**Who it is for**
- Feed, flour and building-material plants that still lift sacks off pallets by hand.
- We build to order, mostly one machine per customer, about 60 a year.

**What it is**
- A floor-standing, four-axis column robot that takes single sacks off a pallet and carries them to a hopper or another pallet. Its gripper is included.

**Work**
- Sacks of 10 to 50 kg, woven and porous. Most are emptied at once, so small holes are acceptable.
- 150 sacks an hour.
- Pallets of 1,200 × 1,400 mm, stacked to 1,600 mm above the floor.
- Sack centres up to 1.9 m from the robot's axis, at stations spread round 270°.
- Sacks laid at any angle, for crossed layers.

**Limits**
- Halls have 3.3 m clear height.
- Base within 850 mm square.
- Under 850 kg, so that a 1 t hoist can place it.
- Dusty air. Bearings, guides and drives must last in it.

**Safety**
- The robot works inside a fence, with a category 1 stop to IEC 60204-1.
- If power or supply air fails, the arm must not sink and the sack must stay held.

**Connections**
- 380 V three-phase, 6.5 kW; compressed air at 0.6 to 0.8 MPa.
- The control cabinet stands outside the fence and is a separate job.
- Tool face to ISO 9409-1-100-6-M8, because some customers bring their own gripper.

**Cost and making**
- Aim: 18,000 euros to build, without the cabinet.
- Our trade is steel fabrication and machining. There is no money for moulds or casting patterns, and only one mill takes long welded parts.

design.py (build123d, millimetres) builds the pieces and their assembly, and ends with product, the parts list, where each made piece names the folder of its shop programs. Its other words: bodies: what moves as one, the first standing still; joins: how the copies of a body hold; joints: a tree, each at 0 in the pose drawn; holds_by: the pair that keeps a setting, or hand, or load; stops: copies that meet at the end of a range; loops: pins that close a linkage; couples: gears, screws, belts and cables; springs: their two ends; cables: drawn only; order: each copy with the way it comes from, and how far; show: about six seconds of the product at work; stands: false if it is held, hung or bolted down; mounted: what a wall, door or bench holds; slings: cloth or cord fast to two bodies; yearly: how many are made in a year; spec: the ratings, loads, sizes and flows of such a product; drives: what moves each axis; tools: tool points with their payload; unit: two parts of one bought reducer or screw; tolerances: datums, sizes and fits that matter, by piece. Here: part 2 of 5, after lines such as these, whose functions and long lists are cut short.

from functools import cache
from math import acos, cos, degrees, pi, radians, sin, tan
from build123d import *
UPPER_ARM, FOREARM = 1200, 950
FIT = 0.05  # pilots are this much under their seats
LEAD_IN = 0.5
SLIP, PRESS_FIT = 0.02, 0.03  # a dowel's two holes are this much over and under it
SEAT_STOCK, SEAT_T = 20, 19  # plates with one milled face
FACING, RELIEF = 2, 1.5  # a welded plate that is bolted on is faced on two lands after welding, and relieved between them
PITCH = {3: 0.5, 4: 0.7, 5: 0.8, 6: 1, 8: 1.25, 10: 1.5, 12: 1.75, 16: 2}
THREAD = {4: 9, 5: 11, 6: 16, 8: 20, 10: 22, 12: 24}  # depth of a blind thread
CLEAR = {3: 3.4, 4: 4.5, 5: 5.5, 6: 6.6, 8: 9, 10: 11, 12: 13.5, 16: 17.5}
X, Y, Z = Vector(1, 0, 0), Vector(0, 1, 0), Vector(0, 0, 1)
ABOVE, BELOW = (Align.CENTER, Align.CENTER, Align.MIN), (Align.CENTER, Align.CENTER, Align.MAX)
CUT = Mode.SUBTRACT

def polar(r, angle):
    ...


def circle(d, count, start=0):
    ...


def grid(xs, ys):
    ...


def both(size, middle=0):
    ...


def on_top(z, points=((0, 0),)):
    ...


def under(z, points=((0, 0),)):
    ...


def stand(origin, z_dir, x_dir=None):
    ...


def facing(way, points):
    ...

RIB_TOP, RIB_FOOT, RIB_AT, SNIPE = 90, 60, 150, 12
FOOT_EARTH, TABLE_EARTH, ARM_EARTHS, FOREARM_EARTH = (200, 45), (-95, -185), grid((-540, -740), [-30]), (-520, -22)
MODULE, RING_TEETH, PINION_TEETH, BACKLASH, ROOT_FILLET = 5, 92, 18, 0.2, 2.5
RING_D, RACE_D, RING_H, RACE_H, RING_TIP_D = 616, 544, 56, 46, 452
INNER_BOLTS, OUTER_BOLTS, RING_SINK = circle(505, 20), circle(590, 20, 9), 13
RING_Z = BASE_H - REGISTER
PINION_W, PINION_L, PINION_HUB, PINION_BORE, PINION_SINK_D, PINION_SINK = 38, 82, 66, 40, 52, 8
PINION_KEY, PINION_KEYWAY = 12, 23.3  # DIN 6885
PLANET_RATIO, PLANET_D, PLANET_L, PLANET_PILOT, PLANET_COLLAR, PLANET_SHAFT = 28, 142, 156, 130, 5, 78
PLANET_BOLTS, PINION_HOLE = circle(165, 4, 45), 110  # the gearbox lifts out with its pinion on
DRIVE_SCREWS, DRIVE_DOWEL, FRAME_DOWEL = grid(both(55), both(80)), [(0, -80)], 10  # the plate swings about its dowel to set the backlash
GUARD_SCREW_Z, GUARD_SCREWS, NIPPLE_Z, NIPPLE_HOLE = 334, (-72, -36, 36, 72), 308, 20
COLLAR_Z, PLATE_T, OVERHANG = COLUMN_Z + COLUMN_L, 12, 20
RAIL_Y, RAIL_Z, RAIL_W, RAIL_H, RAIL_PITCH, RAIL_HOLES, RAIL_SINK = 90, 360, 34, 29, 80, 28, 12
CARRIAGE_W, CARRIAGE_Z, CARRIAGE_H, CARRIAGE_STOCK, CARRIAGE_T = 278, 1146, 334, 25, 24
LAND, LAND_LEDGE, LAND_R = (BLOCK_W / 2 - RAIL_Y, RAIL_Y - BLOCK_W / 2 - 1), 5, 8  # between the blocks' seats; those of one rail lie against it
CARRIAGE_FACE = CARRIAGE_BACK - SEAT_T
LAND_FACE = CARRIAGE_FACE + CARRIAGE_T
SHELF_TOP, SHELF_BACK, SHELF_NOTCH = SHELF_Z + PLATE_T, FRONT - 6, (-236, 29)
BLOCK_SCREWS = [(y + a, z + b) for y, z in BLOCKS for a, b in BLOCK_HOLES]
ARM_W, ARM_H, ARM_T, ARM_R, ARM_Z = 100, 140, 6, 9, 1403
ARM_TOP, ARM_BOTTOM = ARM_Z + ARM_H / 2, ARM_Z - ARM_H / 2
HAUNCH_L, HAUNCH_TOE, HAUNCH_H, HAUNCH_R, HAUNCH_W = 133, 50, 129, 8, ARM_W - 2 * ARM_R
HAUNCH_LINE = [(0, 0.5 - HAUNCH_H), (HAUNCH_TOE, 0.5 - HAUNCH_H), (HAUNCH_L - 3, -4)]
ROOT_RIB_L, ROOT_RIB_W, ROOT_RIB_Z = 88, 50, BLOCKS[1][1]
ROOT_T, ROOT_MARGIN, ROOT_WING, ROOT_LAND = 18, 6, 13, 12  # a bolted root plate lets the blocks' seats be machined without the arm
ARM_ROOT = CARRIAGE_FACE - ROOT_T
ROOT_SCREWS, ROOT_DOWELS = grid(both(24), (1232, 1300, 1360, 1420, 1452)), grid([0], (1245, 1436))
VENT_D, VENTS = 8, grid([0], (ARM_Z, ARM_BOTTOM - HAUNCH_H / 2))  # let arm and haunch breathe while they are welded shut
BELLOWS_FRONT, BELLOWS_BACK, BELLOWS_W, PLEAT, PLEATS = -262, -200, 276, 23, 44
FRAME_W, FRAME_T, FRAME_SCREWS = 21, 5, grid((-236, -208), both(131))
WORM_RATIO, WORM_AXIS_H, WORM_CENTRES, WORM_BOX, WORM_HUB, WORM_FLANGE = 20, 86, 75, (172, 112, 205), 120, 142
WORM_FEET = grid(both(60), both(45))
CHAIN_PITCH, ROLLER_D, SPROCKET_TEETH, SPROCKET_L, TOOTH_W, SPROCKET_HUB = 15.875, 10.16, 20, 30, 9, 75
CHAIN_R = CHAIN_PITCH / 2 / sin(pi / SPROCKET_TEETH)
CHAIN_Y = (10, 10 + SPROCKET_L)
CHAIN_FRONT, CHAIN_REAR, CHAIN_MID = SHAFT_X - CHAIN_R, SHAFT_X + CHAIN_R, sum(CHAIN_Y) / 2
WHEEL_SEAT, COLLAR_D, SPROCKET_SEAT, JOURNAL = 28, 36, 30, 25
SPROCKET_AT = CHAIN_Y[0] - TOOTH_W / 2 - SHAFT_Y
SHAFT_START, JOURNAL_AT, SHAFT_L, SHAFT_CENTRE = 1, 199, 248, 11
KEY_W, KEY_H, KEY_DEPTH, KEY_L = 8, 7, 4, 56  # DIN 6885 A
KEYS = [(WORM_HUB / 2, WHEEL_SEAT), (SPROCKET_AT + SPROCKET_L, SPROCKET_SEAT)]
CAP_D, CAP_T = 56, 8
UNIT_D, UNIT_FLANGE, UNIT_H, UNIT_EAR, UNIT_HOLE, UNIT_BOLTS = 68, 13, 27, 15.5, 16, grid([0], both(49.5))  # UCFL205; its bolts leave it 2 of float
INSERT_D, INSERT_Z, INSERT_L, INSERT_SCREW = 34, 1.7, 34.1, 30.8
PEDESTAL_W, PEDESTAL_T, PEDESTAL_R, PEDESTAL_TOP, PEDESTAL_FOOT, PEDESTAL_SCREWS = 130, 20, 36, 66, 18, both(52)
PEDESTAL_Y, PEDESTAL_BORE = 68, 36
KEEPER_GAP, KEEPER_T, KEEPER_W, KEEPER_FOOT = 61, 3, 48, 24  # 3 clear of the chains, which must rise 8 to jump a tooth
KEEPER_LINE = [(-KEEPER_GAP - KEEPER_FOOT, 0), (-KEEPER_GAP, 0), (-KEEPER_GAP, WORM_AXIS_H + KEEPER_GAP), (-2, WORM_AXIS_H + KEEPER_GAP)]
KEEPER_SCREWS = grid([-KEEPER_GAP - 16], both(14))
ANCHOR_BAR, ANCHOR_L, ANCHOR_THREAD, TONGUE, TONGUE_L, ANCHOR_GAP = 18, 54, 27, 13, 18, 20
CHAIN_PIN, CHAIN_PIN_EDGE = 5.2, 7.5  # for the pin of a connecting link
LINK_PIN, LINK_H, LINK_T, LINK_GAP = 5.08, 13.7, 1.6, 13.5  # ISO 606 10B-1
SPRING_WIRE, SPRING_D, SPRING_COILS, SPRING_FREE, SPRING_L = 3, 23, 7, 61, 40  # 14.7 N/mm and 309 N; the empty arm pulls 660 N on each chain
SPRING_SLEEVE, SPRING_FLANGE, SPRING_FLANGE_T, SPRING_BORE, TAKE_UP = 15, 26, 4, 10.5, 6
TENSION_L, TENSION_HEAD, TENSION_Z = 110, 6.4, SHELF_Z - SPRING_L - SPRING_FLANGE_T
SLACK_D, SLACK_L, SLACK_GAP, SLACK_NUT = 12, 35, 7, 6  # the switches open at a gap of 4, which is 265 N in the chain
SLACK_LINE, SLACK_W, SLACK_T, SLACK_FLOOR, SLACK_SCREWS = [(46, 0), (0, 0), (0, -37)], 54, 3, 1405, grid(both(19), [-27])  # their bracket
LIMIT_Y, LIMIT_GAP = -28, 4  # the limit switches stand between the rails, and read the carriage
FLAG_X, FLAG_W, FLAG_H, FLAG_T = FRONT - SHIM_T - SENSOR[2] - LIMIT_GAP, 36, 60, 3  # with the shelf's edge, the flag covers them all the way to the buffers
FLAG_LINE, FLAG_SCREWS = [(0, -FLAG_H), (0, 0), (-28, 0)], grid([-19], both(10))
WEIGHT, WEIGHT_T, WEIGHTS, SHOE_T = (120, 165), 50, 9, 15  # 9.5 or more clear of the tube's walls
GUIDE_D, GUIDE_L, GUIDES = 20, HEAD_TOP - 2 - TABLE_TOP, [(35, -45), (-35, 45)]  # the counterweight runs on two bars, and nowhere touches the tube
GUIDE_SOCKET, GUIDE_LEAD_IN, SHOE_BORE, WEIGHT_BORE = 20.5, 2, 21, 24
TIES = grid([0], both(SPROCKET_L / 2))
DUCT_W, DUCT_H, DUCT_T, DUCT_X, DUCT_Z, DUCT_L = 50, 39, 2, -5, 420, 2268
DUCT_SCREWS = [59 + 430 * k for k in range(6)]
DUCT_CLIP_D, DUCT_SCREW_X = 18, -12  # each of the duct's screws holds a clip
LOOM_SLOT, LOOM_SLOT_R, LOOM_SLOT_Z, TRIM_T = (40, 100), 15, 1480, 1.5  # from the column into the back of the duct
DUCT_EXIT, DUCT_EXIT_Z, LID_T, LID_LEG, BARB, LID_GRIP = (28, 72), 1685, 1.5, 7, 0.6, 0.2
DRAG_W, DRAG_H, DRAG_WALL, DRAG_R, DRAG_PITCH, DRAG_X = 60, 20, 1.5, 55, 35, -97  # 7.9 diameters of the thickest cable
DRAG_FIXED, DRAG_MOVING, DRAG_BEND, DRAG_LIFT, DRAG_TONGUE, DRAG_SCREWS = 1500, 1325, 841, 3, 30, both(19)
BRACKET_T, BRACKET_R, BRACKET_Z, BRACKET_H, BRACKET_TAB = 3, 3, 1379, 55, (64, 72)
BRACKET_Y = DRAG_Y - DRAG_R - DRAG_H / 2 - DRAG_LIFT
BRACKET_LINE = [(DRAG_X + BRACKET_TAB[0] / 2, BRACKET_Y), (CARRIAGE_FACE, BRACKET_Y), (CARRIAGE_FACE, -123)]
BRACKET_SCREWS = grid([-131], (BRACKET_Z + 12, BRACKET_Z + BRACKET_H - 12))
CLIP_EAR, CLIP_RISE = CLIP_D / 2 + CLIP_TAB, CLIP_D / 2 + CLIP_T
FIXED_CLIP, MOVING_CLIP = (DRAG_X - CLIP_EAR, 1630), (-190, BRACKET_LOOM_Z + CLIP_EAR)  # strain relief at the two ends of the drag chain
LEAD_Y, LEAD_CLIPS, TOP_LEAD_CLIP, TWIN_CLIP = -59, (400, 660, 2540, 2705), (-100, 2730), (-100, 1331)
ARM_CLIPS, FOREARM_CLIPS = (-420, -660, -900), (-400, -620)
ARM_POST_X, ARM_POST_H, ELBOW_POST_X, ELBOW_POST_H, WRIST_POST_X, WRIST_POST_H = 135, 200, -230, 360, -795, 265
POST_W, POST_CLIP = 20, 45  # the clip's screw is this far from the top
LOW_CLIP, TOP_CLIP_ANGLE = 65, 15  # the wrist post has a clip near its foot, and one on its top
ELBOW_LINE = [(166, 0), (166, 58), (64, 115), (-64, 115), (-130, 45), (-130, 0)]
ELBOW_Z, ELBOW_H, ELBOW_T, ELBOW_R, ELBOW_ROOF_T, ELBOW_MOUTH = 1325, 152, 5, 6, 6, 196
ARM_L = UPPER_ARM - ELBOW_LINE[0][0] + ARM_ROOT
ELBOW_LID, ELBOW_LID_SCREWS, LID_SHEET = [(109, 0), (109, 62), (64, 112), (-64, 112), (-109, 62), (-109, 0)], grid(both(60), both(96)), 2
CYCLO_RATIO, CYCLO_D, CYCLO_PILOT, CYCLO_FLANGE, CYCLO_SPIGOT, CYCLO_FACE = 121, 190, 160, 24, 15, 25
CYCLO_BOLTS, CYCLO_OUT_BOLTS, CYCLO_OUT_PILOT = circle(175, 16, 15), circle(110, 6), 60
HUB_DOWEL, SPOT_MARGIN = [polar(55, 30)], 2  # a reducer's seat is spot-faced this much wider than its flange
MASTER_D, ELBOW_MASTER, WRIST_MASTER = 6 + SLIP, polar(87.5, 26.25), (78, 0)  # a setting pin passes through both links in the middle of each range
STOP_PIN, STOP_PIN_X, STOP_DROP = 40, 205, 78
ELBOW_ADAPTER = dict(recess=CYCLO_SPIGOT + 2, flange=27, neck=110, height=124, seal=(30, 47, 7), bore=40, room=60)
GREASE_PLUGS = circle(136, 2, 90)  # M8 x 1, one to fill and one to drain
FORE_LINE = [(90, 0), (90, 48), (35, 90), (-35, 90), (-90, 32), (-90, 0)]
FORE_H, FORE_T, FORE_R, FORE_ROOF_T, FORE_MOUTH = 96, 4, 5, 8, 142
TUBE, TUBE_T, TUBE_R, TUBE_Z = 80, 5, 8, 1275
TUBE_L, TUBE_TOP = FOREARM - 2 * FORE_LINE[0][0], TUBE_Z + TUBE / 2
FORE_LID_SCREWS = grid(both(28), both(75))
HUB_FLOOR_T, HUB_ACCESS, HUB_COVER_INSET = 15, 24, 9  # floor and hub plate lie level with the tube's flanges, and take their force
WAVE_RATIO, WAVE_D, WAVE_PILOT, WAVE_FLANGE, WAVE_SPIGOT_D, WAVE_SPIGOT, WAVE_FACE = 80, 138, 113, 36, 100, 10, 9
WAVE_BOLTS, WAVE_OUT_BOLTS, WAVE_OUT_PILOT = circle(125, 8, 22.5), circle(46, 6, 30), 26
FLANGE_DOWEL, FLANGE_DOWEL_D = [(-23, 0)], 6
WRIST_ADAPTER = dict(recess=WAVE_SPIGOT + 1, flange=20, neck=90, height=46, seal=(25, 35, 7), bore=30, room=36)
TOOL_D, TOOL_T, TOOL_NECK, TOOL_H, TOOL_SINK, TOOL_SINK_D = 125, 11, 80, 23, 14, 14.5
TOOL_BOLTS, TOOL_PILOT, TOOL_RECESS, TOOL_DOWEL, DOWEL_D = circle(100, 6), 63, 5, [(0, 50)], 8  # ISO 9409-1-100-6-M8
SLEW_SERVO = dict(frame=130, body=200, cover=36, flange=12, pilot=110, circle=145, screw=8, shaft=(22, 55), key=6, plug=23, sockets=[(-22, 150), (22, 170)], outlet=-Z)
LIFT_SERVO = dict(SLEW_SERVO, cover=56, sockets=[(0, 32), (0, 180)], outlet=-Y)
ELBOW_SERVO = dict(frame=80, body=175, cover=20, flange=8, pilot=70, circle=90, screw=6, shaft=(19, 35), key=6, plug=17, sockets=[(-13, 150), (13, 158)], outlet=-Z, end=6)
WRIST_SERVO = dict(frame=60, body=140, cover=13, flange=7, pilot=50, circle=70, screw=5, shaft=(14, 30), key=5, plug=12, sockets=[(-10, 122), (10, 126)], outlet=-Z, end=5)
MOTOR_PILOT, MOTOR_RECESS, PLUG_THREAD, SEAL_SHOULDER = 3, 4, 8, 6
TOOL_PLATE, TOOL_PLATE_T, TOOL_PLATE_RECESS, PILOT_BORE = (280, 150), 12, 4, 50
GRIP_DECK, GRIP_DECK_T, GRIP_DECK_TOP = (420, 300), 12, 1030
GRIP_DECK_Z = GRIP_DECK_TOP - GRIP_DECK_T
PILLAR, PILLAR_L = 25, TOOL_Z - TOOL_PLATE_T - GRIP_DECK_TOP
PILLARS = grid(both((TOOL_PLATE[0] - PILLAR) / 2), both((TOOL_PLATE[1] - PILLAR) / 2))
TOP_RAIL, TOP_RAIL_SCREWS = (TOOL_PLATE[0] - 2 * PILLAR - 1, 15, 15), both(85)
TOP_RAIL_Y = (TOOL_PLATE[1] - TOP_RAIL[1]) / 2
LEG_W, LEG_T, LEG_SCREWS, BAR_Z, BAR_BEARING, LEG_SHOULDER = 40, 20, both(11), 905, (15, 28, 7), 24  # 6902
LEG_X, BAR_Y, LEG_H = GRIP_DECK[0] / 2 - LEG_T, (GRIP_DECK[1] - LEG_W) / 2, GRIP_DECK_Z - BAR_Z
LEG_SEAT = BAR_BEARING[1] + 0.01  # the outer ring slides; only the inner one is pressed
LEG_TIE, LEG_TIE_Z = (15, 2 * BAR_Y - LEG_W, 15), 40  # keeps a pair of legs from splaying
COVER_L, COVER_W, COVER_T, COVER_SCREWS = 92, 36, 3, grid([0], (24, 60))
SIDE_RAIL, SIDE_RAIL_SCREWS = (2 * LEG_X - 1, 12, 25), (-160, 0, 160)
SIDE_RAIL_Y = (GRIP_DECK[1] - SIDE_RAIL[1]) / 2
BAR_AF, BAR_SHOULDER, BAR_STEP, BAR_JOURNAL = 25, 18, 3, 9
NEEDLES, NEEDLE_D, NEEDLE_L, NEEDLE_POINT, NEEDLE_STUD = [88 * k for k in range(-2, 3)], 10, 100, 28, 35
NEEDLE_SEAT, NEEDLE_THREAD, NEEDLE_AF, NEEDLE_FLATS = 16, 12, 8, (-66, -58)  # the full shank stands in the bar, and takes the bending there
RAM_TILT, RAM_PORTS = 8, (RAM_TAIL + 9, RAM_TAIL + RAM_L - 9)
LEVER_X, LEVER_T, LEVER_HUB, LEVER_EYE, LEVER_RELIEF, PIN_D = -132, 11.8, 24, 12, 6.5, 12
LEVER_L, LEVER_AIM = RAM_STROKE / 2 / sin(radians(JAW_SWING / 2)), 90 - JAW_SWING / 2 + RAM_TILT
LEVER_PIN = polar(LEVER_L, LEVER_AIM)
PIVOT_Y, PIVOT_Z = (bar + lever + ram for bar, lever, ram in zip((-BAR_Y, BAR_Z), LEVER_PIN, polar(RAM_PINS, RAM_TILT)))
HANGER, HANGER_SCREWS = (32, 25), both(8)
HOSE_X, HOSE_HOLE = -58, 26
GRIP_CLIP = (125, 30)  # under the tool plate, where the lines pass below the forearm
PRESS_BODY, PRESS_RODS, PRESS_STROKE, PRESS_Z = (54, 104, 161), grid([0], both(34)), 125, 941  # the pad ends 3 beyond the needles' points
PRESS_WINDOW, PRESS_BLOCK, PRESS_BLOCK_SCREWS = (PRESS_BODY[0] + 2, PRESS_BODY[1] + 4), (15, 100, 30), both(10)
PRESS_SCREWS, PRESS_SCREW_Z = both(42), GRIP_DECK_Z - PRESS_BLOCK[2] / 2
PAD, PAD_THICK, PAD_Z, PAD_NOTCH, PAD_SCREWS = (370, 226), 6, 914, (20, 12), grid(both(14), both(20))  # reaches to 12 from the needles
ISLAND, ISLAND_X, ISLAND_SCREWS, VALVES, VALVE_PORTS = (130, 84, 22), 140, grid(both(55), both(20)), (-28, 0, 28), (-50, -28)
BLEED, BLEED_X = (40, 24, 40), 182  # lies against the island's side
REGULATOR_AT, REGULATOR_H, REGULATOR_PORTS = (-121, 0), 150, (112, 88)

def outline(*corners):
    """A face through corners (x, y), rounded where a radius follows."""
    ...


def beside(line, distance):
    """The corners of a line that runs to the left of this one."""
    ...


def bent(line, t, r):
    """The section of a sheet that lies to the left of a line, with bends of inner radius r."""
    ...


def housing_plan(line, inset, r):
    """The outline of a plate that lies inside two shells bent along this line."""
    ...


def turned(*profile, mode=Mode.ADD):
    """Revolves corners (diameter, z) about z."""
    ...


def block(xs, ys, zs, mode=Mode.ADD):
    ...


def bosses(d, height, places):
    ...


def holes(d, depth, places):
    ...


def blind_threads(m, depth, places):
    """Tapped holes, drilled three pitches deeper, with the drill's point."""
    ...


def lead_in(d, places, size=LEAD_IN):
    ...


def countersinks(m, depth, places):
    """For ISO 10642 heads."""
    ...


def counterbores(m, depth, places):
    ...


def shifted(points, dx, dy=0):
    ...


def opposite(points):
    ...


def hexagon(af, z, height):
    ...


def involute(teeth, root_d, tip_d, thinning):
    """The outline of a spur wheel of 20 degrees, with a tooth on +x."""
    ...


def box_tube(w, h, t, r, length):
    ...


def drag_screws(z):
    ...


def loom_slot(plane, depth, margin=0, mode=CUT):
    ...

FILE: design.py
def make_lift_shaft():
    wheel, seat, journal, c = WHEEL_SEAT - FIT / 2, SPROCKET_SEAT - FIT / 2, JOURNAL - FIT / 2, LEAD_IN
    with BuildPart() as shaft:
        turned((0, SHAFT_START), (wheel - 2 * c, SHAFT_START), (wheel, SHAFT_START + c), (wheel, WORM_HUB), (COLLAR_D, WORM_HUB), (COLLAR_D, SPROCKET_AT), (seat, SPROCKET_AT),
               (seat, JOURNAL_AT - c), (seat - 2 * c, JOURNAL_AT), (journal, JOURNAL_AT), (journal, SHAFT_L - c), (journal - 2 * c, SHAFT_L), (0, SHAFT_L))
        for z, d in KEYS:
            with BuildSketch(Plane((d / 2 - KEY_DEPTH, 0, z), x_dir=Z, z_dir=X)):
                SlotOverall(KEY_L, KEY_W)
            extrude(amount=KEY_H, mode=CUT)
        blind_threads(10, THREAD[10], under(SHAFT_START))
        turned((0, SHAFT_START), (SHAFT_CENTRE, SHAFT_START), (0, SHAFT_START + SHAFT_CENTRE / 2 / tan(radians(30))), mode=CUT)  # DIN 332 D
    return shaft.part


def make_shaft_cap():
    with BuildPart() as cap:
        turned((0, 0), (CAP_D, 0), (CAP_D, CAP_T - 1), (CAP_D - 2, CAP_T), (0, CAP_T))
        countersinks(10, CAP_T, on_top(CAP_T))
    return cap.part


def make_pedestal():
    """The bearing unit finds its place on the shaft before its bolts are tightened, so the head plate needs no machining."""
    w, r, foot = PEDESTAL_W / 2, PEDESTAL_R, PEDESTAL_FOOT - WORM_AXIS_H
    with BuildPart() as pedestal:
        with BuildSketch():
            add(outline((-w, -WORM_AXIS_H), (w, -WORM_AXIS_H), (w, foot), (r, foot, 7), (r, PEDESTAL_TOP, 20), (-r, PEDESTAL_TOP, 20), (-r, foot, 7), (-w, foot)))
        extrude(amount=PEDESTAL_T)
        holes(PEDESTAL_BORE, PEDESTAL_T, on_top(PEDESTAL_T))
        holes(12, PEDESTAL_T, on_top(PEDESTAL_T, UNIT_BOLTS))
        holes(CLEAR[10], PEDESTAL_FOOT, facing(Y, [(x, foot, PEDESTAL_T / 2) for x in PEDESTAL_SCREWS]))
    return pedestal.part


def make_chain_keeper():
    """Two of them reach over the sprockets, and keep a slack chain in the teeth."""
    with BuildPart() as keeper:
        with BuildSketch():
            add(bent(KEEPER_LINE, KEEPER_T, KEEPER_T))
        extrude(amount=KEEPER_W / 2, both=True)
        holes(CLEAR[5], KEEPER_T, facing(-Y, [(x, 0, z) for x, z in KEEPER_SCREWS]))
    return keeper.part


def make_chain_anchor():  # takes the place of an inner link of chain 10B-1
    with BuildPart() as anchor:
        turned((0, 0), (ANCHOR_BAR - 1, 0), (ANCHOR_BAR, LEAD_IN), (ANCHOR_BAR, ANCHOR_L), (0, ANCHOR_L))
        for side in (-1, 1):
            block(both(ANCHOR_BAR), (side * TONGUE / 2, side * ANCHOR_BAR), (ANCHOR_L - TONGUE_L, ANCHOR_L), CUT)
        holes(CHAIN_PIN, TONGUE, facing(Y, [(0, TONGUE / 2, ANCHOR_L - CHAIN_PIN_EDGE)]))
        blind_threads(10, ANCHOR_THREAD, under(0))
    return anchor.part


def make_spring_seat():
    """Its sleeve guides the spring, and takes the chain's pull to the shelf."""
    top, c = SPRING_FLANGE_T + SPRING_L, LEAD_IN
    with BuildPart() as seat:
        turned((SPRING_BORE, 0), (SPRING_FLANGE, 0), (SPRING_FLANGE, SPRING_FLANGE_T), (SPRING_SLEEVE, SPRING_FLANGE_T), (SPRING_SLEEVE, top - c), (SPRING_SLEEVE - 2 * c, top), (SPRING_BORE, top))
    return seat.part


def make_anchor_spring():  # at its fitted length
    with BuildPart() as spring:
        Cylinder(SPRING_D / 2, SPRING_L, align=ABOVE)
        holes(SPRING_D - 2 * SPRING_WIRE, SPRING_L, on_top(SPRING_L))
    return spring.part


def make_sensor_bracket():
    """Holds a slack switch under each tension bolt."""
    with BuildPart() as bracket:
        with BuildSketch():
            add(bent(SLACK_LINE, SLACK_T, SLACK_T))
        extrude(amount=SLACK_W / 2, both=True)
        holes(SLACK_D + 0.5, SLACK_T, facing(Y, [(CHAIN_FRONT - LAND_FACE, 0, z) for _, z in TIES]))
        holes(CLEAR[5], SLACK_T, facing(-X, [(0, y, z) for z, y in SLACK_SCREWS]))
    return bracket.part


def make_guide_bar():
    """Screwed down on the turntable; its top is free to rise in the head plate."""
    with BuildPart() as bar:
        Cylinder(GUIDE_D / 2, GUIDE_L, align=ABOVE)
        blind_threads(8, THREAD[8], under(0))
    return bar.part


def make_weight():
    with BuildPart() as weight:
        Box(*WEIGHT, WEIGHT_T, align=ABOVE)
        holes(CLEAR[10], WEIGHT_T, on_top(WEIGHT_T, TIES))
        holes(WEIGHT_BORE, WEIGHT_T, on_top(WEIGHT_T, GUIDES))
    return weight.part


def make_weight_shoe():
    """Lies between two weights, and runs on the guide bars."""
    with BuildPart() as shoe:
        Box(*WEIGHT, SHOE_T, align=ABOVE)
        holes(CLEAR[10], SHOE_T, on_top(SHOE_T, TIES))
        holes(SHOE_BORE, SHOE_T, on_top(SHOE_T, GUIDES))
    return shoe.part


def make_switch_flag():
    with BuildPart() as flag:
        with BuildSketch():
            add(bent(FLAG_LINE, FLAG_T, FLAG_T))
        extrude(amount=FLAG_W / 2, both=True)
        holes(CLEAR[5], FLAG_T, facing(Y, [(x, 0, z) for x, z in FLAG_SCREWS]))
    return flag.part


def bellows_section(inset, width):
    half = [(BELLOWS_BACK, BELLOWS_W / 2 - inset), (BELLOWS_FRONT + inset, BELLOWS_W / 2 - inset)]
    line = half + [(x, -y) for x, y in half[::-1]]
    return outline(*line, *beside(line, width)[::-1])


def make_bellows_frame():
    with BuildPart() as frame:
        with BuildSketch():
            add(bellows_section(0, FRAME_W))
        extrude(amount=FRAME_T)
        holes(4, FRAME_T, on_top(FRAME_T, FRAME_SCREWS))
    return frame.part


def make_duct():
    w, groove = DUCT_W / 2, DUCT_H - LID_LEG + 2.5
    side = [(w, 0), (w, groove - 3), (w - BARB, groove - 3), (w - BARB, groove), (w, groove), (w, DUCT_H), (w - DUCT_T, DUCT_H), (w - DUCT_T, DUCT_T)]
    with BuildPart() as duct:
        with BuildSketch():
            add(outline(*side, *[(-x, y) for x, y in side[::-1]]))
        extrude(amount=DUCT_L)
        with BuildSketch(Plane((w, DUCT_T + 1 + DUCT_EXIT[0] / 2, DUCT_EXIT_Z - DUCT_Z), x_dir=Y, z_dir=X)):
            RectangleRounded(*DUCT_EXIT, 8)
        extrude(amount=-DUCT_T, mode=CUT)
        loom_slot(Plane((0, 0, LOOM_SLOT_Z - DUCT_Z), X, Y), DUCT_T)
        holes(CLEAR[5], DUCT_T, facing(-Y, [(DUCT_X - DUCT_SCREW_X, 0, z) for z in DUCT_SCREWS]))
    return duct.part


def make_duct_lid():
    """Its barbs press on the floor of the grooves, so that it stays up."""
    w, tip = DUCT_W / 2, DUCT_W / 2 - BARB - LID_GRIP
    side = [(w + LID_T, LID_T), (w + LID_T, -LID_LEG), (w + 0.3, -LID_LEG), (tip, 2 - LID_LEG), (tip, 2.4 - LID_LEG), (w + 0.1, 2.4 - LID_LEG), (w + 0.1, 0)]
    with BuildPart() as lid:
        with BuildSketch():
            add(outline(*side, *[(-x, y) for x, y in side[::-1]]))
        extrude(amount=DUCT_L)
    return lid.part


# Carriage and upper arm
def make_carriage_plate():
    """Its back, with the milled seats of the blocks, is on top; its front is faced."""
    w, t, top, flat = CARRIAGE_W / 2, CARRIAGE_T, CARRIAGE_H - LAND_LEDGE, lambda points: shifted(points, 0, -CARRIAGE_Z)
    with BuildPart() as plate:
        with BuildSketch():
            add(outline((-w, 0, 6), (w, 0, 6), (w, CARRIAGE_H), (-w, CARRIAGE_H)))
        extrude(amount=t)
        with BuildSketch(Plane.XY.offset(SEAT_T)):
            for land, edge in zip(LAND, (-w, w)):
                add(outline((land, 0), (edge, 0), (edge, top), (land, top, LAND_R)))
        extrude(amount=t - SEAT_T, dir=Z, mode=CUT)
        holes(CLEAR[8], SEAT_T, on_top(SEAT_T, flat(BLOCK_SCREWS)))
        holes(6, SEAT_T, on_top(SEAT_T, flat(BRACKET_SCREWS)))
        counterbores(12, t, on_top(t, flat(ROOT_SCREWS)))
        holes(FRAME_DOWEL + SLIP, t, on_top(t, flat(ROOT_DOWELS)))
        blind_threads(5, THREAD[5], on_top(t, flat(shifted(SLACK_SCREWS, CHAIN_MID, SLACK_FLOOR))) + on_top(SEAT_T, flat([TWIN_CLIP])))
    return plate.part


def make_root_plate():
    """Closes arm and haunch, and has a wing behind each root rib; two faced lands on its top meet the carriage plate."""
    w, wing, (low, high), flat = ARM_W / 2 + ROOT_MARGIN, ARM_W / 2 + ROOT_RIB_W + ROOT_MARGIN, both(ROOT_WING, ROOT_RIB_Z), lambda points: shifted(points, 0, -ARM_Z)
    side = flat([(w, ARM_BOTTOM - HAUNCH_H - ROOT_MARGIN), (w, low), (wing, low), (wing, high), (w, high), (w, ARM_TOP + ROOT_MARGIN)])
    with BuildPart() as plate:
        with BuildSketch():
            add(outline(*side, *[(-x, y) for x, y in side[::-1]]))
        extrude(amount=ROOT_T)
        for xs in (both(ROOT_LAND), (w, wing), (-w, -wing)):
            block(xs, both(CARRIAGE_H), (ROOT_T - RELIEF, ROOT_T), CUT)
        holes(VENT_D, ROOT_T, on_top(ROOT_T, flat(VENTS)))
        holes(12, ROOT_T, on_top(ROOT_T, flat(ROOT_SCREWS)))
        holes(FRAME_DOWEL - PRESS_FIT, ROOT_T, on_top(ROOT_T, flat(ROOT_DOWELS)))
    return plate.part


def make_shelf():
    """Notched for the rails, and cut back to the flag's face where it passes the limit switches."""
    w, (floor, half), flag = CARRIAGE_W / 2, SHELF_NOTCH, LIMIT_Y + FLAG_W / 2 + LIMIT_GAP
    side = [(CARRIAGE_FACE, w), (SHELF_BACK, w, 3), (SHELF_BACK, RAIL_Y + half), (floor, RAIL_Y + half, 6), (floor, RAIL_Y - half, 6)]
    back = [(SHELF_BACK, RAIL_Y - half), (SHELF_BACK, flag), (FLAG_X, flag, 3), (FLAG_X, half - RAIL_Y)]
    with BuildPart() as shelf:
        with BuildSketch():
            add(outline(*side, *back, *[(c[0], -c[1], *c[2:]) for c in side[::-1]]))
        extrude(amount=PLATE_T)
        holes(CLEAR[10], PLATE_T, on_top(PLATE_T, grid([CHAIN_FRONT], CHAIN_Y)))
        holes(CLEAR[4], PLATE_T, on_top(PLATE_T, FRAME_SCREWS))
        holes(5, PLATE_T, on_top(PLATE_T, shifted(FLAG_SCREWS, FLAG_X, LIMIT_Y)))
    return shelf.part


def make_upper_arm_tube():
    with BuildPart() as tube:
        box_tube(ARM_W, ARM_H, ARM_T, ARM_R, ARM_L)
        holes(5, ARM_T, facing(Y, [(-y, ARM_H / 2, ARM_ROOT - x) for x, y in grid(ARM_CLIPS, [CLIP_EAR]) + ARM_EARTHS]))
        holes(STOP_PIN + 2 * FIT, ARM_H, facing(Y, [(0, ARM_H / 2, ARM_ROOT + UPPER_ARM - STOP_PIN_X)]))
    return tube.part


def make_haunch_cheek():
    with BuildPart() as cheek:
        with BuildSketch():
            add(outline((0, 0), (0, -HAUNCH_H), (HAUNCH_TOE, -HAUNCH_H, HAUNCH_R + ARM_T), (HAUNCH_L, 0)))
        extrude(amount=ARM_T)
    return cheek.part


def make_haunch_floor():
    with BuildPart() as floor:
        with BuildSketch():
            add(bent(HAUNCH_LINE, ARM_T, HAUNCH_R))
        extrude(amount=HAUNCH_W / 2 - ARM_T, both=True)
    return floor.part


def make_root_rib():
    with BuildPart() as rib:
        with BuildSketch():
            add(outline((SNIPE, 0), (ROOT_RIB_L, 0), (ROOT_RIB_L, 8), (8, ROOT_RIB_W), (0, ROOT_RIB_W), (0, SNIPE)))
        extrude(amount=ARM_T)
    return rib.part


def make_chain_bracket():
    width, drop = BRACKET_TAB
    with BuildPart() as bracket:
        with BuildSketch():
            add(bent(BRACKET_LINE, BRACKET_T, BRACKET_R))
        extrude(amount=BRACKET_H)
        block(both(width / 2, DRAG_X), (BRACKET_Y - BRACKET_T, BRACKET_Y), (-drop, 0))
        holes(CLEAR[6], BRACKET_T, facing(X, [(CARRIAGE_FACE, y, z - BRACKET_Z) for y, z in BRACKET_SCREWS]))
        holes(CLEAR[5], BRACKET_T, facing(Y, [(x, BRACKET_Y, z - BRACKET_Z) for x, z in drag_screws(DRAG_MOVING) + [MOVING_CLIP]]))
    return bracket.part


def cable_post(height, clip, more=()):
    with BuildPart() as post:
        Box(POST_W, POST_W, height, align=ABOVE)
        blind_threads(5, THREAD[5], [*facing(X, [(POST_W / 2, 0, clip)]), *more])
    return post.part


def make_arm_post():
    return cable_post(ARM_POST_H, ARM_POST_H - POST_CLIP)


def make_elbow_post():
    return cable_post(ELBOW_POST_H, ELBOW_POST_H - POST_CLIP)


def make_wrist_post():
    return cable_post(WRIST_POST_H, LOW_CLIP, on_top(WRIST_POST_H))


# Elbow, forearm and wrist
def shell(line, t, r, height):
    with BuildPart() as half:
        with BuildSketch():
            add(bent(line, t, r))
        extrude(amount=height / 2, both=True)
    return half.part


def make_elbow_shell():
    return shell(ELBOW_LINE, ELBOW_T, ELBOW_R, ELBOW_H)


def make_forearm_shell():
    return shell(FORE_LINE, FORE_T, FORE_R, FORE_H)


def housing_plate(line, wall, r, t, *patterns):
    """Patterns are (diameter, points) of through holes."""
    with BuildPart() as plate:
        with BuildSketch():
            add(housing_plan(line, wall, r))
        extrude(amount=t)
        for d, points in patterns:
            holes(d, t, on_top(t, points))
    return plate.part


CENTRE = [(0, 0)]


def reducer_seat(line, wall, r, flange, pilot, *patterns):
    with BuildPart() as seat:
        add(housing_plate(line, wall, r, SEAT_STOCK, (pilot, CENTRE), *patterns))
        holes(flange + 2 * SPOT_MARGIN, SEAT_STOCK - SEAT_T, on_top(SEAT_STOCK))
        lead_in(pilot, on_top(SEAT_T))
    return seat.part


def make_elbow_seat():
    return reducer_seat(ELBOW_LINE, ELBOW_T, ELBOW_R, CYCLO_D, CYCLO_PILOT, (8, CYCLO_BOLTS), (MASTER_D, opposite([ELBOW_MASTER])))


def make_stop_pin():
    """Welded through both flanges of the upper arm. A sleeve on its lower end takes the forearm's 110 J in 27 of squeeze, at 12 kN, which is 95 MPa in the pin."""
    with BuildPart() as pin:
        turned((0, -STOP_DROP), (STOP_PIN - 2, -STOP_DROP), (STOP_PIN, 1 - STOP_DROP), (STOP_PIN, ARM_H), (0, ARM_H))
        blind_threads(12, THREAD[12], under(-STOP_DROP))
    return pin.part


def make_elbow_roof():
    return housing_plate(ELBOW_LINE, ELBOW_T, ELBOW_R, ELBOW_ROOF_T, (ELBOW_MOUTH, CENTRE), (4, ELBOW_LID_SCREWS))


def make_hub_plate():
    with BuildPart() as plate:
        add(housing_plate(FORE_LINE, FORE_T, FORE_R, SEAT_T, (CYCLO_OUT_PILOT, CENTRE), (CLEAR[12], CYCLO_OUT_BOLTS), (FRAME_DOWEL - PRESS_FIT, HUB_DOWEL), (MASTER_D, [ELBOW_MASTER])))
        lead_in(CYCLO_OUT_PILOT, on_top(SEAT_T))
    return plate.part


def make_hub_floor():
    return housing_plate(FORE_LINE, FORE_T, FORE_R, HUB_FLOOR_T, (HUB_ACCESS, CYCLO_OUT_BOLTS + CENTRE), (CLEAR[8], [ELBOW_MASTER]), (4, FORE_LID_SCREWS))

def make_wrist_seat():
    return reducer_seat(FORE_LINE, FORE_T, FORE_R, WAVE_D, WAVE_PILOT, (6, WAVE_BOLTS), (MASTER_D, opposite([WRIST_MASTER])))


def make_forearm_roof():
    return housing_plate(FORE_LINE, FORE_T, FORE_R, FORE_ROOF_T, (FORE_MOUTH, CENTRE), (4, FORE_LID_SCREWS))


def make_elbow_lid():
    with BuildPart() as lid:
        with BuildSketch():
            add(housing_plan(ELBOW_LID, 0, 8))
        extrude(amount=LID_SHEET)
        holes(ELBOW_ADAPTER["neck"] + 2, LID_SHEET, on_top(LID_SHEET))
        holes(CLEAR[4], LID_SHEET, on_top(LID_SHEET, ELBOW_LID_SCREWS))
    return lid.part


def forearm_lid(inset, opening):
    with BuildPart() as lid:
        with BuildSketch():
            add(housing_plan(FORE_LINE, inset, FORE_R))
            if opening:
                Circle(opening / 2, mode=CUT)
        extrude(amount=LID_SHEET)
        holes(CLEAR[4], LID_SHEET, on_top(LID_SHEET, FORE_LID_SCREWS))
    return lid.part


def make_wrist_lid():
    return forearm_lid(FORE_T, WRIST_ADAPTER["neck"] + 2)


def make_hub_cover():
    return forearm_lid(HUB_COVER_INSET, 0)


def make_forearm_tube():
    with BuildPart() as tube:
        box_tube(TUBE, TUBE, TUBE_T, TUBE_R, TUBE_L)
        holes(5, TUBE_T, facing(Y, [(-y, TUBE / 2, -FORE_LINE[0][0] - x) for x, y in grid(FOREARM_CLIPS, [CLIP_EAR]) + [FOREARM_EARTH]]))
    return tube.part


def motor_bolts(servo):
    return circle(servo["circle"], 4, 45)


def motor_adapter(d, pilot, bolts, m, servo, recess, flange, neck, height, seal, bore, room):
    """Closes the reducer's grease room, and carries the shaft seal and the motor."""
    c, seat, lip, top = LEAD_IN, seal[1], recess + seal[2], servo["pilot"]
    with BuildPart() as adapter:
        turned((pilot + 2, 0), (d - 2 * c, 0), (d, c), (d, flange - c), (d - 2 * c, flange), (neck, flange), (neck, height - c), (neck - 2 * c, height),
               (top + 2 * c, height), (top, height - c), (top, height - MOTOR_RECESS), (room, height - MOTOR_RECESS), (room, lip + SEAL_SHOULDER), (bore, lip + SEAL_SHOULDER), (bore, lip),
               (seat, lip), (seat, recess + c), (seat + 2 * c, recess), (pilot, recess), (pilot, 1))
        holes(CLEAR[m], flange, on_top(flange, bolts))
        blind_threads(servo["screw"], 3 * servo["screw"], on_top(height, motor_bolts(servo)))
    return adapter.part


def make_elbow_adapter():
    with BuildPart() as adapter:
        add(motor_adapter(CYCLO_D, CYCLO_PILOT, CYCLO_BOLTS, 8, ELBOW_SERVO, **ELBOW_ADAPTER))
        holes(8, ELBOW_ADAPTER["flange"], on_top(ELBOW_ADAPTER["flange"], GREASE_PLUGS))
    return adapter.part


def make_wrist_adapter():
    return motor_adapter(WAVE_D, WAVE_SPIGOT_D, WAVE_BOLTS, 6, WRIST_SERVO, **WRIST_ADAPTER)


def make_tool_flange():  # ISO 9409-1-100-6-M8
    c, spigot, top = LEAD_IN, WAVE_OUT_PILOT - FIT, TOOL_H + 3
    with BuildPart() as flange:
        turned((0, TOOL_RECESS), (TOOL_PILOT, TOOL_RECESS), (TOOL_PILOT, c), (TOOL_PILOT + 2 * c, 0), (TOOL_D - 2 * c, 0), (TOOL_D, c), (TOOL_D, TOOL_T - c), (TOOL_D - 2 * c, TOOL_T),
               (TOOL_NECK, TOOL_T), (TOOL_NECK, TOOL_H), (spigot, TOOL_H), (spigot, top - c), (spigot - 2 * c, top), (0, top))
        holes(CLEAR[8], TOOL_H, under(0, WAVE_OUT_BOLTS))
        holes(TOOL_SINK_D, TOOL_SINK, under(0, WAVE_OUT_BOLTS))
        holes(8, TOOL_T, under(0, TOOL_BOLTS))
        holes(DOWEL_D + SLIP, TOOL_T, under(0, TOOL_DOWEL))
        holes(FLANGE_DOWEL_D - PRESS_FIT, TOOL_H, under(0, FLANGE_DOWEL))
    return flange.part


def make_pilot_ring():
    d, h, c = TOOL_PILOT - FIT, TOOL_RECESS + TOOL_PLATE_RECESS - 0.5, LEAD_IN
    with BuildPart() as ring:
        turned((PILOT_BORE, 0), (d - 2 * c, 0), (d, c), (d, h - c), (d - 2 * c, h), (PILOT_BORE, h))
    return ring.part


# Gripper
def make_tool_plate():
    t = TOOL_PLATE_T
    with BuildPart() as plate:
        with BuildSketch():
            RectangleRounded(*TOOL_PLATE, 3)
        extrude(amount=t)
        holes(TOOL_PILOT, TOOL_PLATE_RECESS, on_top(t))
        lead_in(TOOL_PILOT, on_top(t))
        holes(CLEAR[8], t, on_top(t, TOOL_BOLTS + PILLARS))
        holes(CLEAR[6], t, on_top(t, grid(TOP_RAIL_SCREWS, both(TOP_RAIL_Y))))
        holes(DOWEL_D - PRESS_FIT, t, on_top(t, TOOL_DOWEL))
        holes(MASTER_D, t, on_top(t, [WRIST_MASTER]))
        holes(5, t, on_top(t, [GRIP_CLIP]))
    return plate.part


def make_pillar():
    with BuildPart() as pillar:
        Box(PILLAR, PILLAR, PILLAR_L, align=ABOVE)
        blind_threads(8, THREAD[8], on_top(PILLAR_L) + under(0))
    return pillar.part


def make_top_rail():
    with BuildPart() as rail:
        Box(*TOP_RAIL, align=BELOW)
        holes(6, TOP_RAIL[2], on_top(0, grid(TOP_RAIL_SCREWS, [0])))
    return rail.part


def make_side_rail():
    with BuildPart() as rail:
        Box(*SIDE_RAIL, align=BELOW)
        blind_threads(6, THREAD[6], on_top(0, grid(SIDE_RAIL_SCREWS, [0])))
    return rail.part


def both_jaws(points):
    return points + opposite(points)


def leg_screws():
    return both_jaws([(x, y - BAR_Y) for x, y in grid(both(LEG_X + LEG_T / 2), LEG_SCREWS)])


def hanger_screws():
    return both_jaws([(LEVER_X + x, PIVOT_Y) for x in HANGER_SCREWS])


def port_y(z):
    """Where a point of a jaw cylinder's axis lies under the deck."""
    return round(PIVOT_Y - polar(z, RAM_TILT)[0])


def hose_holes():
    return both_jaws([(HOSE_X, port_y(z)) for z in RAM_PORTS])


def press_block_screws():
    return grid(both((PRESS_BODY[0] + PRESS_BLOCK[0]) / 2), PRESS_BLOCK_SCREWS)


def valve_screws():
    return shifted(ISLAND_SCREWS, ISLAND_X) + [REGULATOR_AT, (BLEED_X, -(ISLAND[1] + BLEED[1]) / 2)]


def make_gripper_deck():
    t = GRIP_DECK_T
    with BuildPart() as deck:
        with BuildSketch():
            RectangleRounded(*GRIP_DECK, 2)
            RectangleRounded(*PRESS_WINDOW, 2, mode=CUT)
        extrude(amount=t)
        holes(HOSE_HOLE, t, on_top(t, hose_holes()))
        holes(CLEAR[8], t, on_top(t, PILLARS + hanger_screws()))
        holes(CLEAR[6], t, on_top(t, leg_screws() + grid(SIDE_RAIL_SCREWS, both(SIDE_RAIL_Y)) + press_block_screws() + valve_screws()))
    return deck.part


def make_leg():
    r = LEG_W / 2
    with BuildPart() as leg:
        with BuildSketch():
            add(outline((-r, -r, r), (r, -r, r), (r, LEG_H), (-r, LEG_H)))
        extrude(amount=LEG_T)
        holes(LEG_SEAT, BAR_BEARING[2], on_top(LEG_T))
        holes(LEG_SHOULDER, LEG_T, on_top(LEG_T))
        lead_in(LEG_SEAT, on_top(LEG_T))
        holes(CLEAR[6], LEG_W, facing(X, [(r, LEG_TIE_Z, LEG_T / 2)]))
        blind_threads(4, THREAD[4], under(0, COVER_SCREWS))
        blind_threads(6, THREAD[6], facing(Y, [(x, LEG_H, LEG_T / 2) for x in LEG_SCREWS]))
    return leg.part


def make_bearing_cover():
    with BuildPart() as cover:
        with BuildSketch(), Locations((0, (COVER_L - COVER_W) / 2)):
            SlotOverall(COVER_L, COVER_W, rotation=90)
        extrude(amount=COVER_T)
        holes(CLEAR[4], COVER_T, on_top(COVER_T, COVER_SCREWS))
    return cover.part


def make_leg_tie():
    with BuildPart() as tie:
        Box(*LEG_TIE)
        blind_threads(6, THREAD[8], [stand((0, side * LEG_TIE[1] / 2, 0), Y * side) for side in (-1, 1)])
    return tie.part


def needle_seats():
    return facing(-Y, [(0, -BAR_AF / 2, z) for z in NEEDLES])


def make_needle_bar():
    end, journal, c = LEG_X + BAR_JOURNAL, BAR_BEARING[0] + 0.01, LEAD_IN
    half = [(BAR_SHOULDER, LEG_X), (journal, LEG_X), (journal, end - c), (journal - 2 * c, end), (0, end)]
    with BuildPart() as bar:
        add(hexagon(BAR_AF, BAR_STEP - LEG_X, 2 * (LEG_X - BAR_STEP)))
        turned(*half, *[(d, -z) for d, z in half[::-1]])
        holes(CLEAR[6], BAR_AF, needle_seats())
        holes(NEEDLE_D + 2 * FIT, NEEDLE_SEAT, needle_seats())
    return bar.part


def make_needle():
    with BuildPart() as needle:
        turned((0, -NEEDLE_L), (1, -NEEDLE_L), (NEEDLE_D, NEEDLE_POINT - NEEDLE_L), (NEEDLE_D, NEEDLE_SEAT), (6, NEEDLE_SEAT), (6, NEEDLE_STUD - 1), (4, NEEDLE_STUD), (0, NEEDLE_STUD))
        for side in (-1, 1):
            block(both(NEEDLE_D), (side * NEEDLE_AF / 2, side * NEEDLE_D), NEEDLE_FLATS, CUT)
    return needle.part


def make_lever():
    """Lies as it does with the needles upright; its relieved side clears the fork, and a set screw bears on the lower flat of the bar."""
    with BuildPart() as lever:
        with BuildSketch():
            Circle(LEVER_HUB)
            with Locations(LEVER_PIN):
                Circle(LEVER_EYE)
            add(Rot(0, 0, LEVER_AIM) * outline((0, -LEVER_RELIEF), (LEVER_L, -LEVER_RELIEF), (LEVER_L, LEVER_EYE - 1), (0, LEVER_HUB - 2)))
        extrude(amount=LEVER_T)
        add(hexagon(BAR_AF + 0.3, 0, LEVER_T), mode=CUT)
        holes(PIN_D, LEVER_T, on_top(LEVER_T, [LEVER_PIN]))
        holes(6, LEVER_HUB, facing(-Y, [(0, -LEVER_HUB, LEVER_T / 2)]))
    return lever.part


def make_hanger():
    """Its eye lies at the origin, and fills the cylinder's rear clevis."""
    (w, t), h = HANGER, GRIP_DECK_Z - PIVOT_Z
    with BuildPart() as hanger:
        block(both(w / 2), both(t / 2), (-t / 2, h))
        holes(PIN_D, w, facing(X, [(w / 2, 0, 0)]))
        blind_threads(8, THREAD[8], on_top(h, grid(HANGER_SCREWS, [0])))
    return hanger.part


def make_press_block():
    """Two of them hold the press cylinder in the deck's window."""
    t, _, h = PRESS_BLOCK
    with BuildPart() as holder:
        Box(*PRESS_BLOCK, align=BELOW)
        holes(CLEAR[6], t, facing(X, [(t / 2, y, -h / 2) for y in PRESS_SCREWS]))
        blind_threads(6, THREAD[6], on_top(0, grid([0], PRESS_BLOCK_SCREWS)))
    return holder.part


def make_press_pad():
    with BuildPart() as pad:
        with BuildSketch():
            RectangleRounded(*PAD, 25)
            with Locations(*both_jaws([(LEVER_X, -PAD[1] / 2)])):
                RectangleRounded(PAD_NOTCH[0], 2 * PAD_NOTCH[1], 3, mode=CUT)
        extrude(amount=PAD_THICK)
        countersinks(6, PAD_THICK, under(0, PAD_SCREWS))
    return pad.part


# Standard parts
@cache
def make_cap_screw(m, length):  # ISO 4762
    head, key = {3: (5.5, 2.5), 4: (7, 3), 5: (8.5, 4), 6: (10, 5), 8: (13, 6), 10: (16, 8), 12: (18, 10), 16: (24, 14)}[m]
    with BuildPart() as screw:
        turned((0, -length), (m, -length), (m, 0), (head, 0), (head, m), (0, m))
        add(hexagon(key, m / 2, m / 2), mode=CUT)
    return screw.part


@cache
def make_button_screw(m, length):  # ISO 7380
    head, key, high = {4: 7.6, 5: 9.5, 6: 10.5}[m], m - 2 + 0.5 * (m == 4), 0.55 * m
    with BuildPart() as screw:
        turned((0, -length), (m, -length), (m, 0), (head, 0), (head, 0.15 * high), (0.9 * head, 0.4 * high), (0.48 * head, high), (0, high))
        add(hexagon(key, high / 2, high), mode=CUT)
    return screw.part


@cache
def make_countersunk_screw(m, length):  # ISO 10642
    with BuildPart() as screw:
        turned((0, -length), (m, -length), (m, -0.62 * m), (2.24 * m, 0), (0, 0))
        add(hexagon(0.6 * m, -0.4 * m, m), mode=CUT)
    return screw.part


ACROSS_FLATS = {5: 8, 6: 10, 8: 13, 10: 16, 12: 18, 20: 30}


@cache
def make_hex_bolt(m, length):  # ISO 4017
    with BuildPart() as bolt:
        Cylinder(m / 2, length, align=BELOW)
        add(hexagon(ACROSS_FLATS[m], 0, {5: 3.5, 10: TENSION_HEAD, 12: 7.5}[m]))
    return bolt.part


@cache
def make_set_screw(m, length):  # ISO 4026
    with BuildPart() as screw:
        turned((0, -length), (m - 1.2, -length), (m, 0.6 - length), (m, 0), (0, 0))
        add(hexagon(m / 2, -m / 2, m), mode=CUT)
    return screw.part


@cache
def make_nut(m, height, insert=0):  # ISO 4032, 4035 and 10511
    with BuildPart() as nut:
        add(hexagon(ACROSS_FLATS[m], 0, height))
        if insert:
            bosses(0.9 * ACROSS_FLATS[m], insert, on_top(height))
        holes(m, height + insert, on_top(height + insert))
    return nut.part


@cache
def make_ring(bore, outside, width):
    """Bearing rings, shaft seals, washers, sleeves and dowels."""
    with BuildPart() as ring:
        turned((bore, 0), (outside, 0), (outside, width), (bore, width))
    return ring.part


def make_o_ring(bore, cord):
    with BuildPart() as ring:
        Torus((bore + cord) / 2, cord / 2)
    return ring.part


def make_circlip(groove, outside, t, gap):
    with BuildPart() as clip:
        add(make_ring(groove, outside, t))
        block((0, outside), both(gap / 2), (0, t), CUT)
    return clip.part


def make_key():  # DIN 6885 A
    with BuildPart() as key:
        with BuildSketch():
            SlotOverall(KEY_L, KEY_W)
        extrude(amount=KEY_H)
    return key.part


# Bought units. Each lists its threads as (size, depth, places).
def threads(*sets, male=False, pitch=None):
    return [{"male": male, "d": m, "pitch": pitch or PITCH[m], "from": list(p.position), "to": list((p * Pos(0, 0, -depth)).position)} for m, depth, places in sets for p in places]


def keyed_bore(d, key, top, depth):
    holes(d, depth, on_top(top))
    block((0, d / 2 + key / 2), both(key / 2), (top - depth, top), CUT)


OUTER_RACE_THREADS = (12, 30, on_top(RING_H, OUTER_BOLTS))
BALL_TRACK = Pos(0, 0, RING_H / 2)


def make_inner_race():
    with BuildPart() as race:
        with BuildSketch():
            Circle(RACE_D / 2 - 1)
            add(involute(RING_TEETH, RING_TIP_D, MODULE * (RING_TEETH + 2.5), 0), mode=CUT)
        extrude(amount=RACE_H)
        with Locations(BALL_TRACK):
            Torus(RACE_D / 2, 8.05, mode=CUT)
        holes(CLEAR[12], RACE_H, on_top(RACE_H, INNER_BOLTS))
        holes(20, RING_SINK, on_top(RACE_H, INNER_BOLTS))
    return race.part


def make_outer_race():
    with BuildPart() as race:
        turned((RACE_D + 2, RING_H - RACE_H), (RING_D, RING_H - RACE_H), (RING_D, RING_H), (RACE_D + 2, RING_H))
        with Locations(BALL_TRACK):
            Torus(RACE_D / 2, 8)
        holes(*OUTER_RACE_THREADS)
        bosses(8, 10, [Rot(0, 0, a) * stand((RING_D / 2 - 1, 0, NIPPLE_Z - RING_Z), X) for a in (0, 180)])
    return race.part


def servo_sockets(servo):
    """The shoulder of each socket, facing the way its cable leaves."""
    size, way = servo["plug"], servo["outlet"]
    return facing(way, [Vector(servo["frame"] / 2 + size / 2 + 6, y, z) + way * (size / 2 + 1) for y, z in servo["sockets"]])


def make_servo(servo):
    frame, body, flange, m, (shaft, _), size = (servo[k] for k in ("frame", "body", "flange", "screw", "shaft", "plug"))
    with BuildPart() as case:
        with BuildSketch():
            RectangleRounded(frame, frame, frame / 12)
        extrude(amount=flange)
        with BuildSketch(Plane.XY.offset(flange)):
            Rectangle(frame, frame)
            with GridLocations(frame, frame, 2, 2):
                notch = frame - 2 * motor_bolts(servo)[0][0] + 2 * m + 1
                RectangleRounded(notch, notch, m + 0.5, mode=CUT)
        extrude(amount=body - flange)
        turned((0, body), (0.8 * frame, body), (0.8 * frame, body + servo["cover"] - 5), (0.8 * frame - 10, body + servo["cover"]), (0, body + servo["cover"]))
        bosses(servo["pilot"] - FIT, MOTOR_PILOT, under(0))
        holes(CLEAR[m], flange, on_top(flange, motor_bolts(servo)))
        holes(shaft + 0.1, body, under(-MOTOR_PILOT))
        holes(0.55 * frame + 1, 0.55 * body + 0.2, under(0.15 * body - 0.1))
        bosses(size - 2, size / 2 + 6, facing(X, [(frame / 2, y, z) for y, z in servo["sockets"]]))
        bosses(size + 2, size + 2, [p * Pos(0, 0, -size - 2) for p in servo_sockets(servo)])
        bosses(size, PLUG_THREAD, servo_sockets(servo))
    return case.part


def shaft_end(servo):
    return [(servo["end"], THREAD[6], under(-servo["shaft"][1]))] if "end" in servo else []


def make_rotor(servo):
    frame, body, (shaft, length), key = (servo[k] for k in ("frame", "body", "shaft", "key"))
    with BuildPart() as rotor:
        turned((0, -length), (shaft - 1, -length), (shaft, 0.5 - length), (shaft, 0.15 * body), (0.55 * frame, 0.15 * body), (0.55 * frame, 0.7 * body),
               (shaft, 0.7 * body), (shaft, body - 5), (0, body - 5))
        block((0, shaft / 2 + key / 2 - 0.3), both(key / 2), (2 - length, -9))
        for tapped in shaft_end(servo):
            holes(*tapped)
    return rotor.part


def plug_length(size):
    return 2 * size + 10


@cache
def make_plug(size):
    length = plug_length(size)
    with BuildPart() as plug:
        turned((size, 0), (size + 7, 0), (size + 7, 14), (size + 3, 15), (size + 3, length - 10), (0.7 * size, length), (0, length), (0, PLUG_THREAD + 1), (size, PLUG_THREAD + 1))
    return plug.part


PLANET_THREADS = [(10, 22, under(0, PLANET_BOLTS)), (8, 18, on_top(PLANET_L, motor_bolts(SLEW_SERVO)))]
PLANET_SHAFT_THREAD = (16, 36, under(-PLANET_SHAFT))


def make_planetary_case():
    with BuildPart() as case:
        turned((0, -4), (PLANET_PILOT - FIT, -4), (PLANET_PILOT - FIT, 0), (PLANET_D - 2, 0), (PLANET_D - 2, 120), (0, 120))
        with BuildSketch():
            RectangleRounded(PLANET_D, PLANET_D, 11)
        extrude(amount=30)
        with BuildSketch(Plane.XY.offset(120)):
            RectangleRounded(SLEW_SERVO["frame"], SLEW_SERVO["frame"], 11)
        extrude(amount=PLANET_L - 120)
        turned((0, -4), (55.1, -4), (55.1, 29.9), (112, 29.9), (112, 90.1), (44.1, 90.1), (44.1, PLANET_L - MOTOR_RECESS),
               (SLEW_SERVO["pilot"], PLANET_L - MOTOR_RECESS), (SLEW_SERVO["pilot"], PLANET_L), (0, PLANET_L), mode=CUT)
        for tapped in PLANET_THREADS:
            holes(*tapped)
    return case.part


def make_planet_carrier():
    with BuildPart() as carrier:
        turned((0, -PLANET_SHAFT), (PINION_BORE - 0.02, -PLANET_SHAFT), (PINION_BORE - 0.02, -PLANET_COLLAR), (55, -PLANET_COLLAR), (55, 30), (110, 30), (110, 70), (0, 70))
        block((0, PINION_KEYWAY - 0.3), both(PINION_KEY / 2), (4 - PLANET_SHAFT, -PLANET_COLLAR - 4))
        holes(*PLANET_SHAFT_THREAD)
    return carrier.part


def make_sun_shaft():
    top = PLANET_L - 6
    with BuildPart() as sun:
        turned((0, 70.1), (60, 70.1), (60, 90), (44, 90), (44, top), (0, top))
        keyed_bore(SLEW_SERVO["shaft"][0], SLEW_SERVO["key"], top, 52)
    return sun.part


WORM_MOUTH = stand((WORM_FLANGE, 0, WORM_CENTRES), X, -Z)
WORM_THREADS = [(10, 22, under(-WORM_AXIS_H, WORM_FEET)), (8, 14, [WORM_MOUTH * p for p in on_top(0, motor_bolts(LIFT_SERVO))])]


def make_worm_case():
    length, width, height = WORM_BOX
    top, sides = height - WORM_AXIS_H, [stand((0, side * width / 2, 0), Y * side, X) for side in (-1, 1)]
    with BuildPart() as case:
        with BuildSketch(Plane.XZ), Locations((0, height / 2 - WORM_AXIS_H)):
            RectangleRounded(length, height, 8)
        extrude(amount=width / 2, both=True)
        with BuildSketch(*[Plane(side) for side in sides]):
            RectangleRounded(length - 20, length - 20, 12)
            Circle(70, mode=CUT)
        extrude(amount=-10, mode=CUT)
        bosses(95, 2, sides)
        holes(8, 12, [side * p for side in sides for p in on_top(0, circle(115, 8, 22.5))])
        with Locations(*on_top(top, grid([0], (-36, -18, 0, 18, 36)))):
            Box(length - 40, 10, 8, align=BELOW, mode=CUT)
        bosses(100, WORM_FLANGE - length / 2, [WORM_MOUTH * Pos(0, 0, length / 2 - WORM_FLANGE)])
        with BuildSketch(Plane(WORM_MOUTH)):
            RectangleRounded(LIFT_SERVO["frame"], LIFT_SERVO["frame"], 11)
        extrude(amount=-14)
        end = stand((-length / 2, 0, WORM_CENTRES), -X, Y)
        with BuildSketch(Plane(end)):
            RectangleRounded(76, 76, 14)
        extrude(amount=3)
        holes(52, 5, [end * Pos(0, 0, 3)])
        cover_screws = [end * p for p in on_top(3, grid(both(27), both(27)))]
        bosses(10, 6, cover_screws)
        for screw in cover_screws:
            add(screw * hexagon(5, 3, 3), mode=CUT)
        holes(45.1, WORM_HUB, [sides[0] * Pos(0, 0, 4)])
        holes(120, 30.2, facing(Y, [(0, 15.1, 0)]))
        holes(31.1, WORM_FLANGE + 70, [WORM_MOUTH])
        holes(42, 64.2, [WORM_MOUTH * Pos(0, 0, -5.9)])
        holes(LIFT_SERVO["pilot"], MOTOR_RECESS, [WORM_MOUTH])
        for tapped in WORM_THREADS:
            holes(*tapped)
    return case.part


def make_worm_wheel():
    low, high = both(15, WORM_HUB / 2)
    with BuildPart() as wheel:
        turned((0, 0), (45, 0), (45, low), (118, low), (118, high), (45, high), (45, WORM_HUB), (0, WORM_HUB))
        keyed_bore(WHEEL_SEAT, KEY_W, WORM_HUB, WORM_HUB)
    return wheel.part


def make_worm():
    end = -WORM_FLANGE - 69
    with BuildPart() as worm:
        turned((0, end), (31, end), (31, -70), (40, -70), (40, -6), (0, -6))
        keyed_bore(LIFT_SERVO["shaft"][0], LIFT_SERVO["key"], -6, 52)
    return worm.part


KEY_TOP, SET_SCREW_Z = SPROCKET_SEAT / 2 - KEY_DEPTH + KEY_H, 20
SPROCKET_THREAD = (8, SPROCKET_HUB / 2 - KEY_TOP, facing(X, [(SPROCKET_HUB / 2, 0, SET_SCREW_Z)]))


def make_sprocket():
    seat = ROLLER_D / 2 + 0.1
    with BuildPart() as sprocket:
        with BuildSketch():
            Circle(CHAIN_R + 3.3)
            with PolarLocations(CHAIN_R, SPROCKET_TEETH):
                Circle(seat, mode=CUT)
                Polygon((-2, 4.7), (-2, -4.7), (4, -7.4), (4, 7.4), align=None, mode=CUT)
        extrude(amount=TOOTH_W)
        bosses(SPROCKET_HUB, SPROCKET_L, on_top(0))
        keyed_bore(SPROCKET_SEAT, KEY_W, SPROCKET_L, SPROCKET_L)
        holes(*SPROCKET_THREAD)
    return sprocket.part


def make_flange_housing():
    """With the insert's outer ring, whose ball seat lets it tilt."""
    with BuildPart() as housing:
        with BuildSketch():
            Circle(UNIT_D / 2)
            with Locations(*UNIT_BOLTS):
                Circle(UNIT_EAR)
            make_hull()
        extrude(amount=UNIT_FLANGE)
        bosses(UNIT_D - 4, UNIT_H, on_top(0))
        holes(INSERT_D + 0.1, UNIT_H, on_top(UNIT_H))
        holes(UNIT_HOLE, UNIT_FLANGE, on_top(UNIT_FLANGE, UNIT_BOLTS))
    return housing.part


INSERT_THREADS = (6, (INSERT_D - JOURNAL) / 2, [Rot(0, 0, a) * stand((INSERT_D / 2, 0, INSERT_SCREW), X) for a in both(60, 90)])


def make_bearing_insert():
    with BuildPart() as insert:
        add(Pos(0, 0, INSERT_Z) * make_ring(JOURNAL, INSERT_D, INSERT_L))
        holes(6, INSERT_D / 2, INSERT_THREADS[2])
    return insert.part


LINK_PINS = [(0, 0), (0, CHAIN_PITCH)]


def link_plate(z):
    with BuildSketch(Plane.XY.offset(z)) as plate, Locations((0, CHAIN_PITCH / 2)):
        SlotCenterToCenter(CHAIN_PITCH, LINK_H, rotation=90)
    return Solid.extrude(plate.sketch.face(), Z * LINK_T)


def make_connecting_link():
    with BuildPart() as link:
        add(link_plate(-LINK_GAP / 2 - LINK_T))
        bosses(LINK_PIN, LINK_GAP + LINK_T + 1.4, on_top(-LINK_GAP / 2, LINK_PINS))
    return link.part


def make_link_plate():
    """The connecting link's loose plate, with its spring clip."""
    top = LINK_GAP / 2 + LINK_T
    with BuildPart() as plate:
        add(link_plate(LINK_GAP / 2))
        block(both(5), (-5, CHAIN_PITCH + 5), (top, top + 1))
        holes(LINK_PIN, LINK_T + 1, on_top(top + 1, LINK_PINS))
    return plate.part
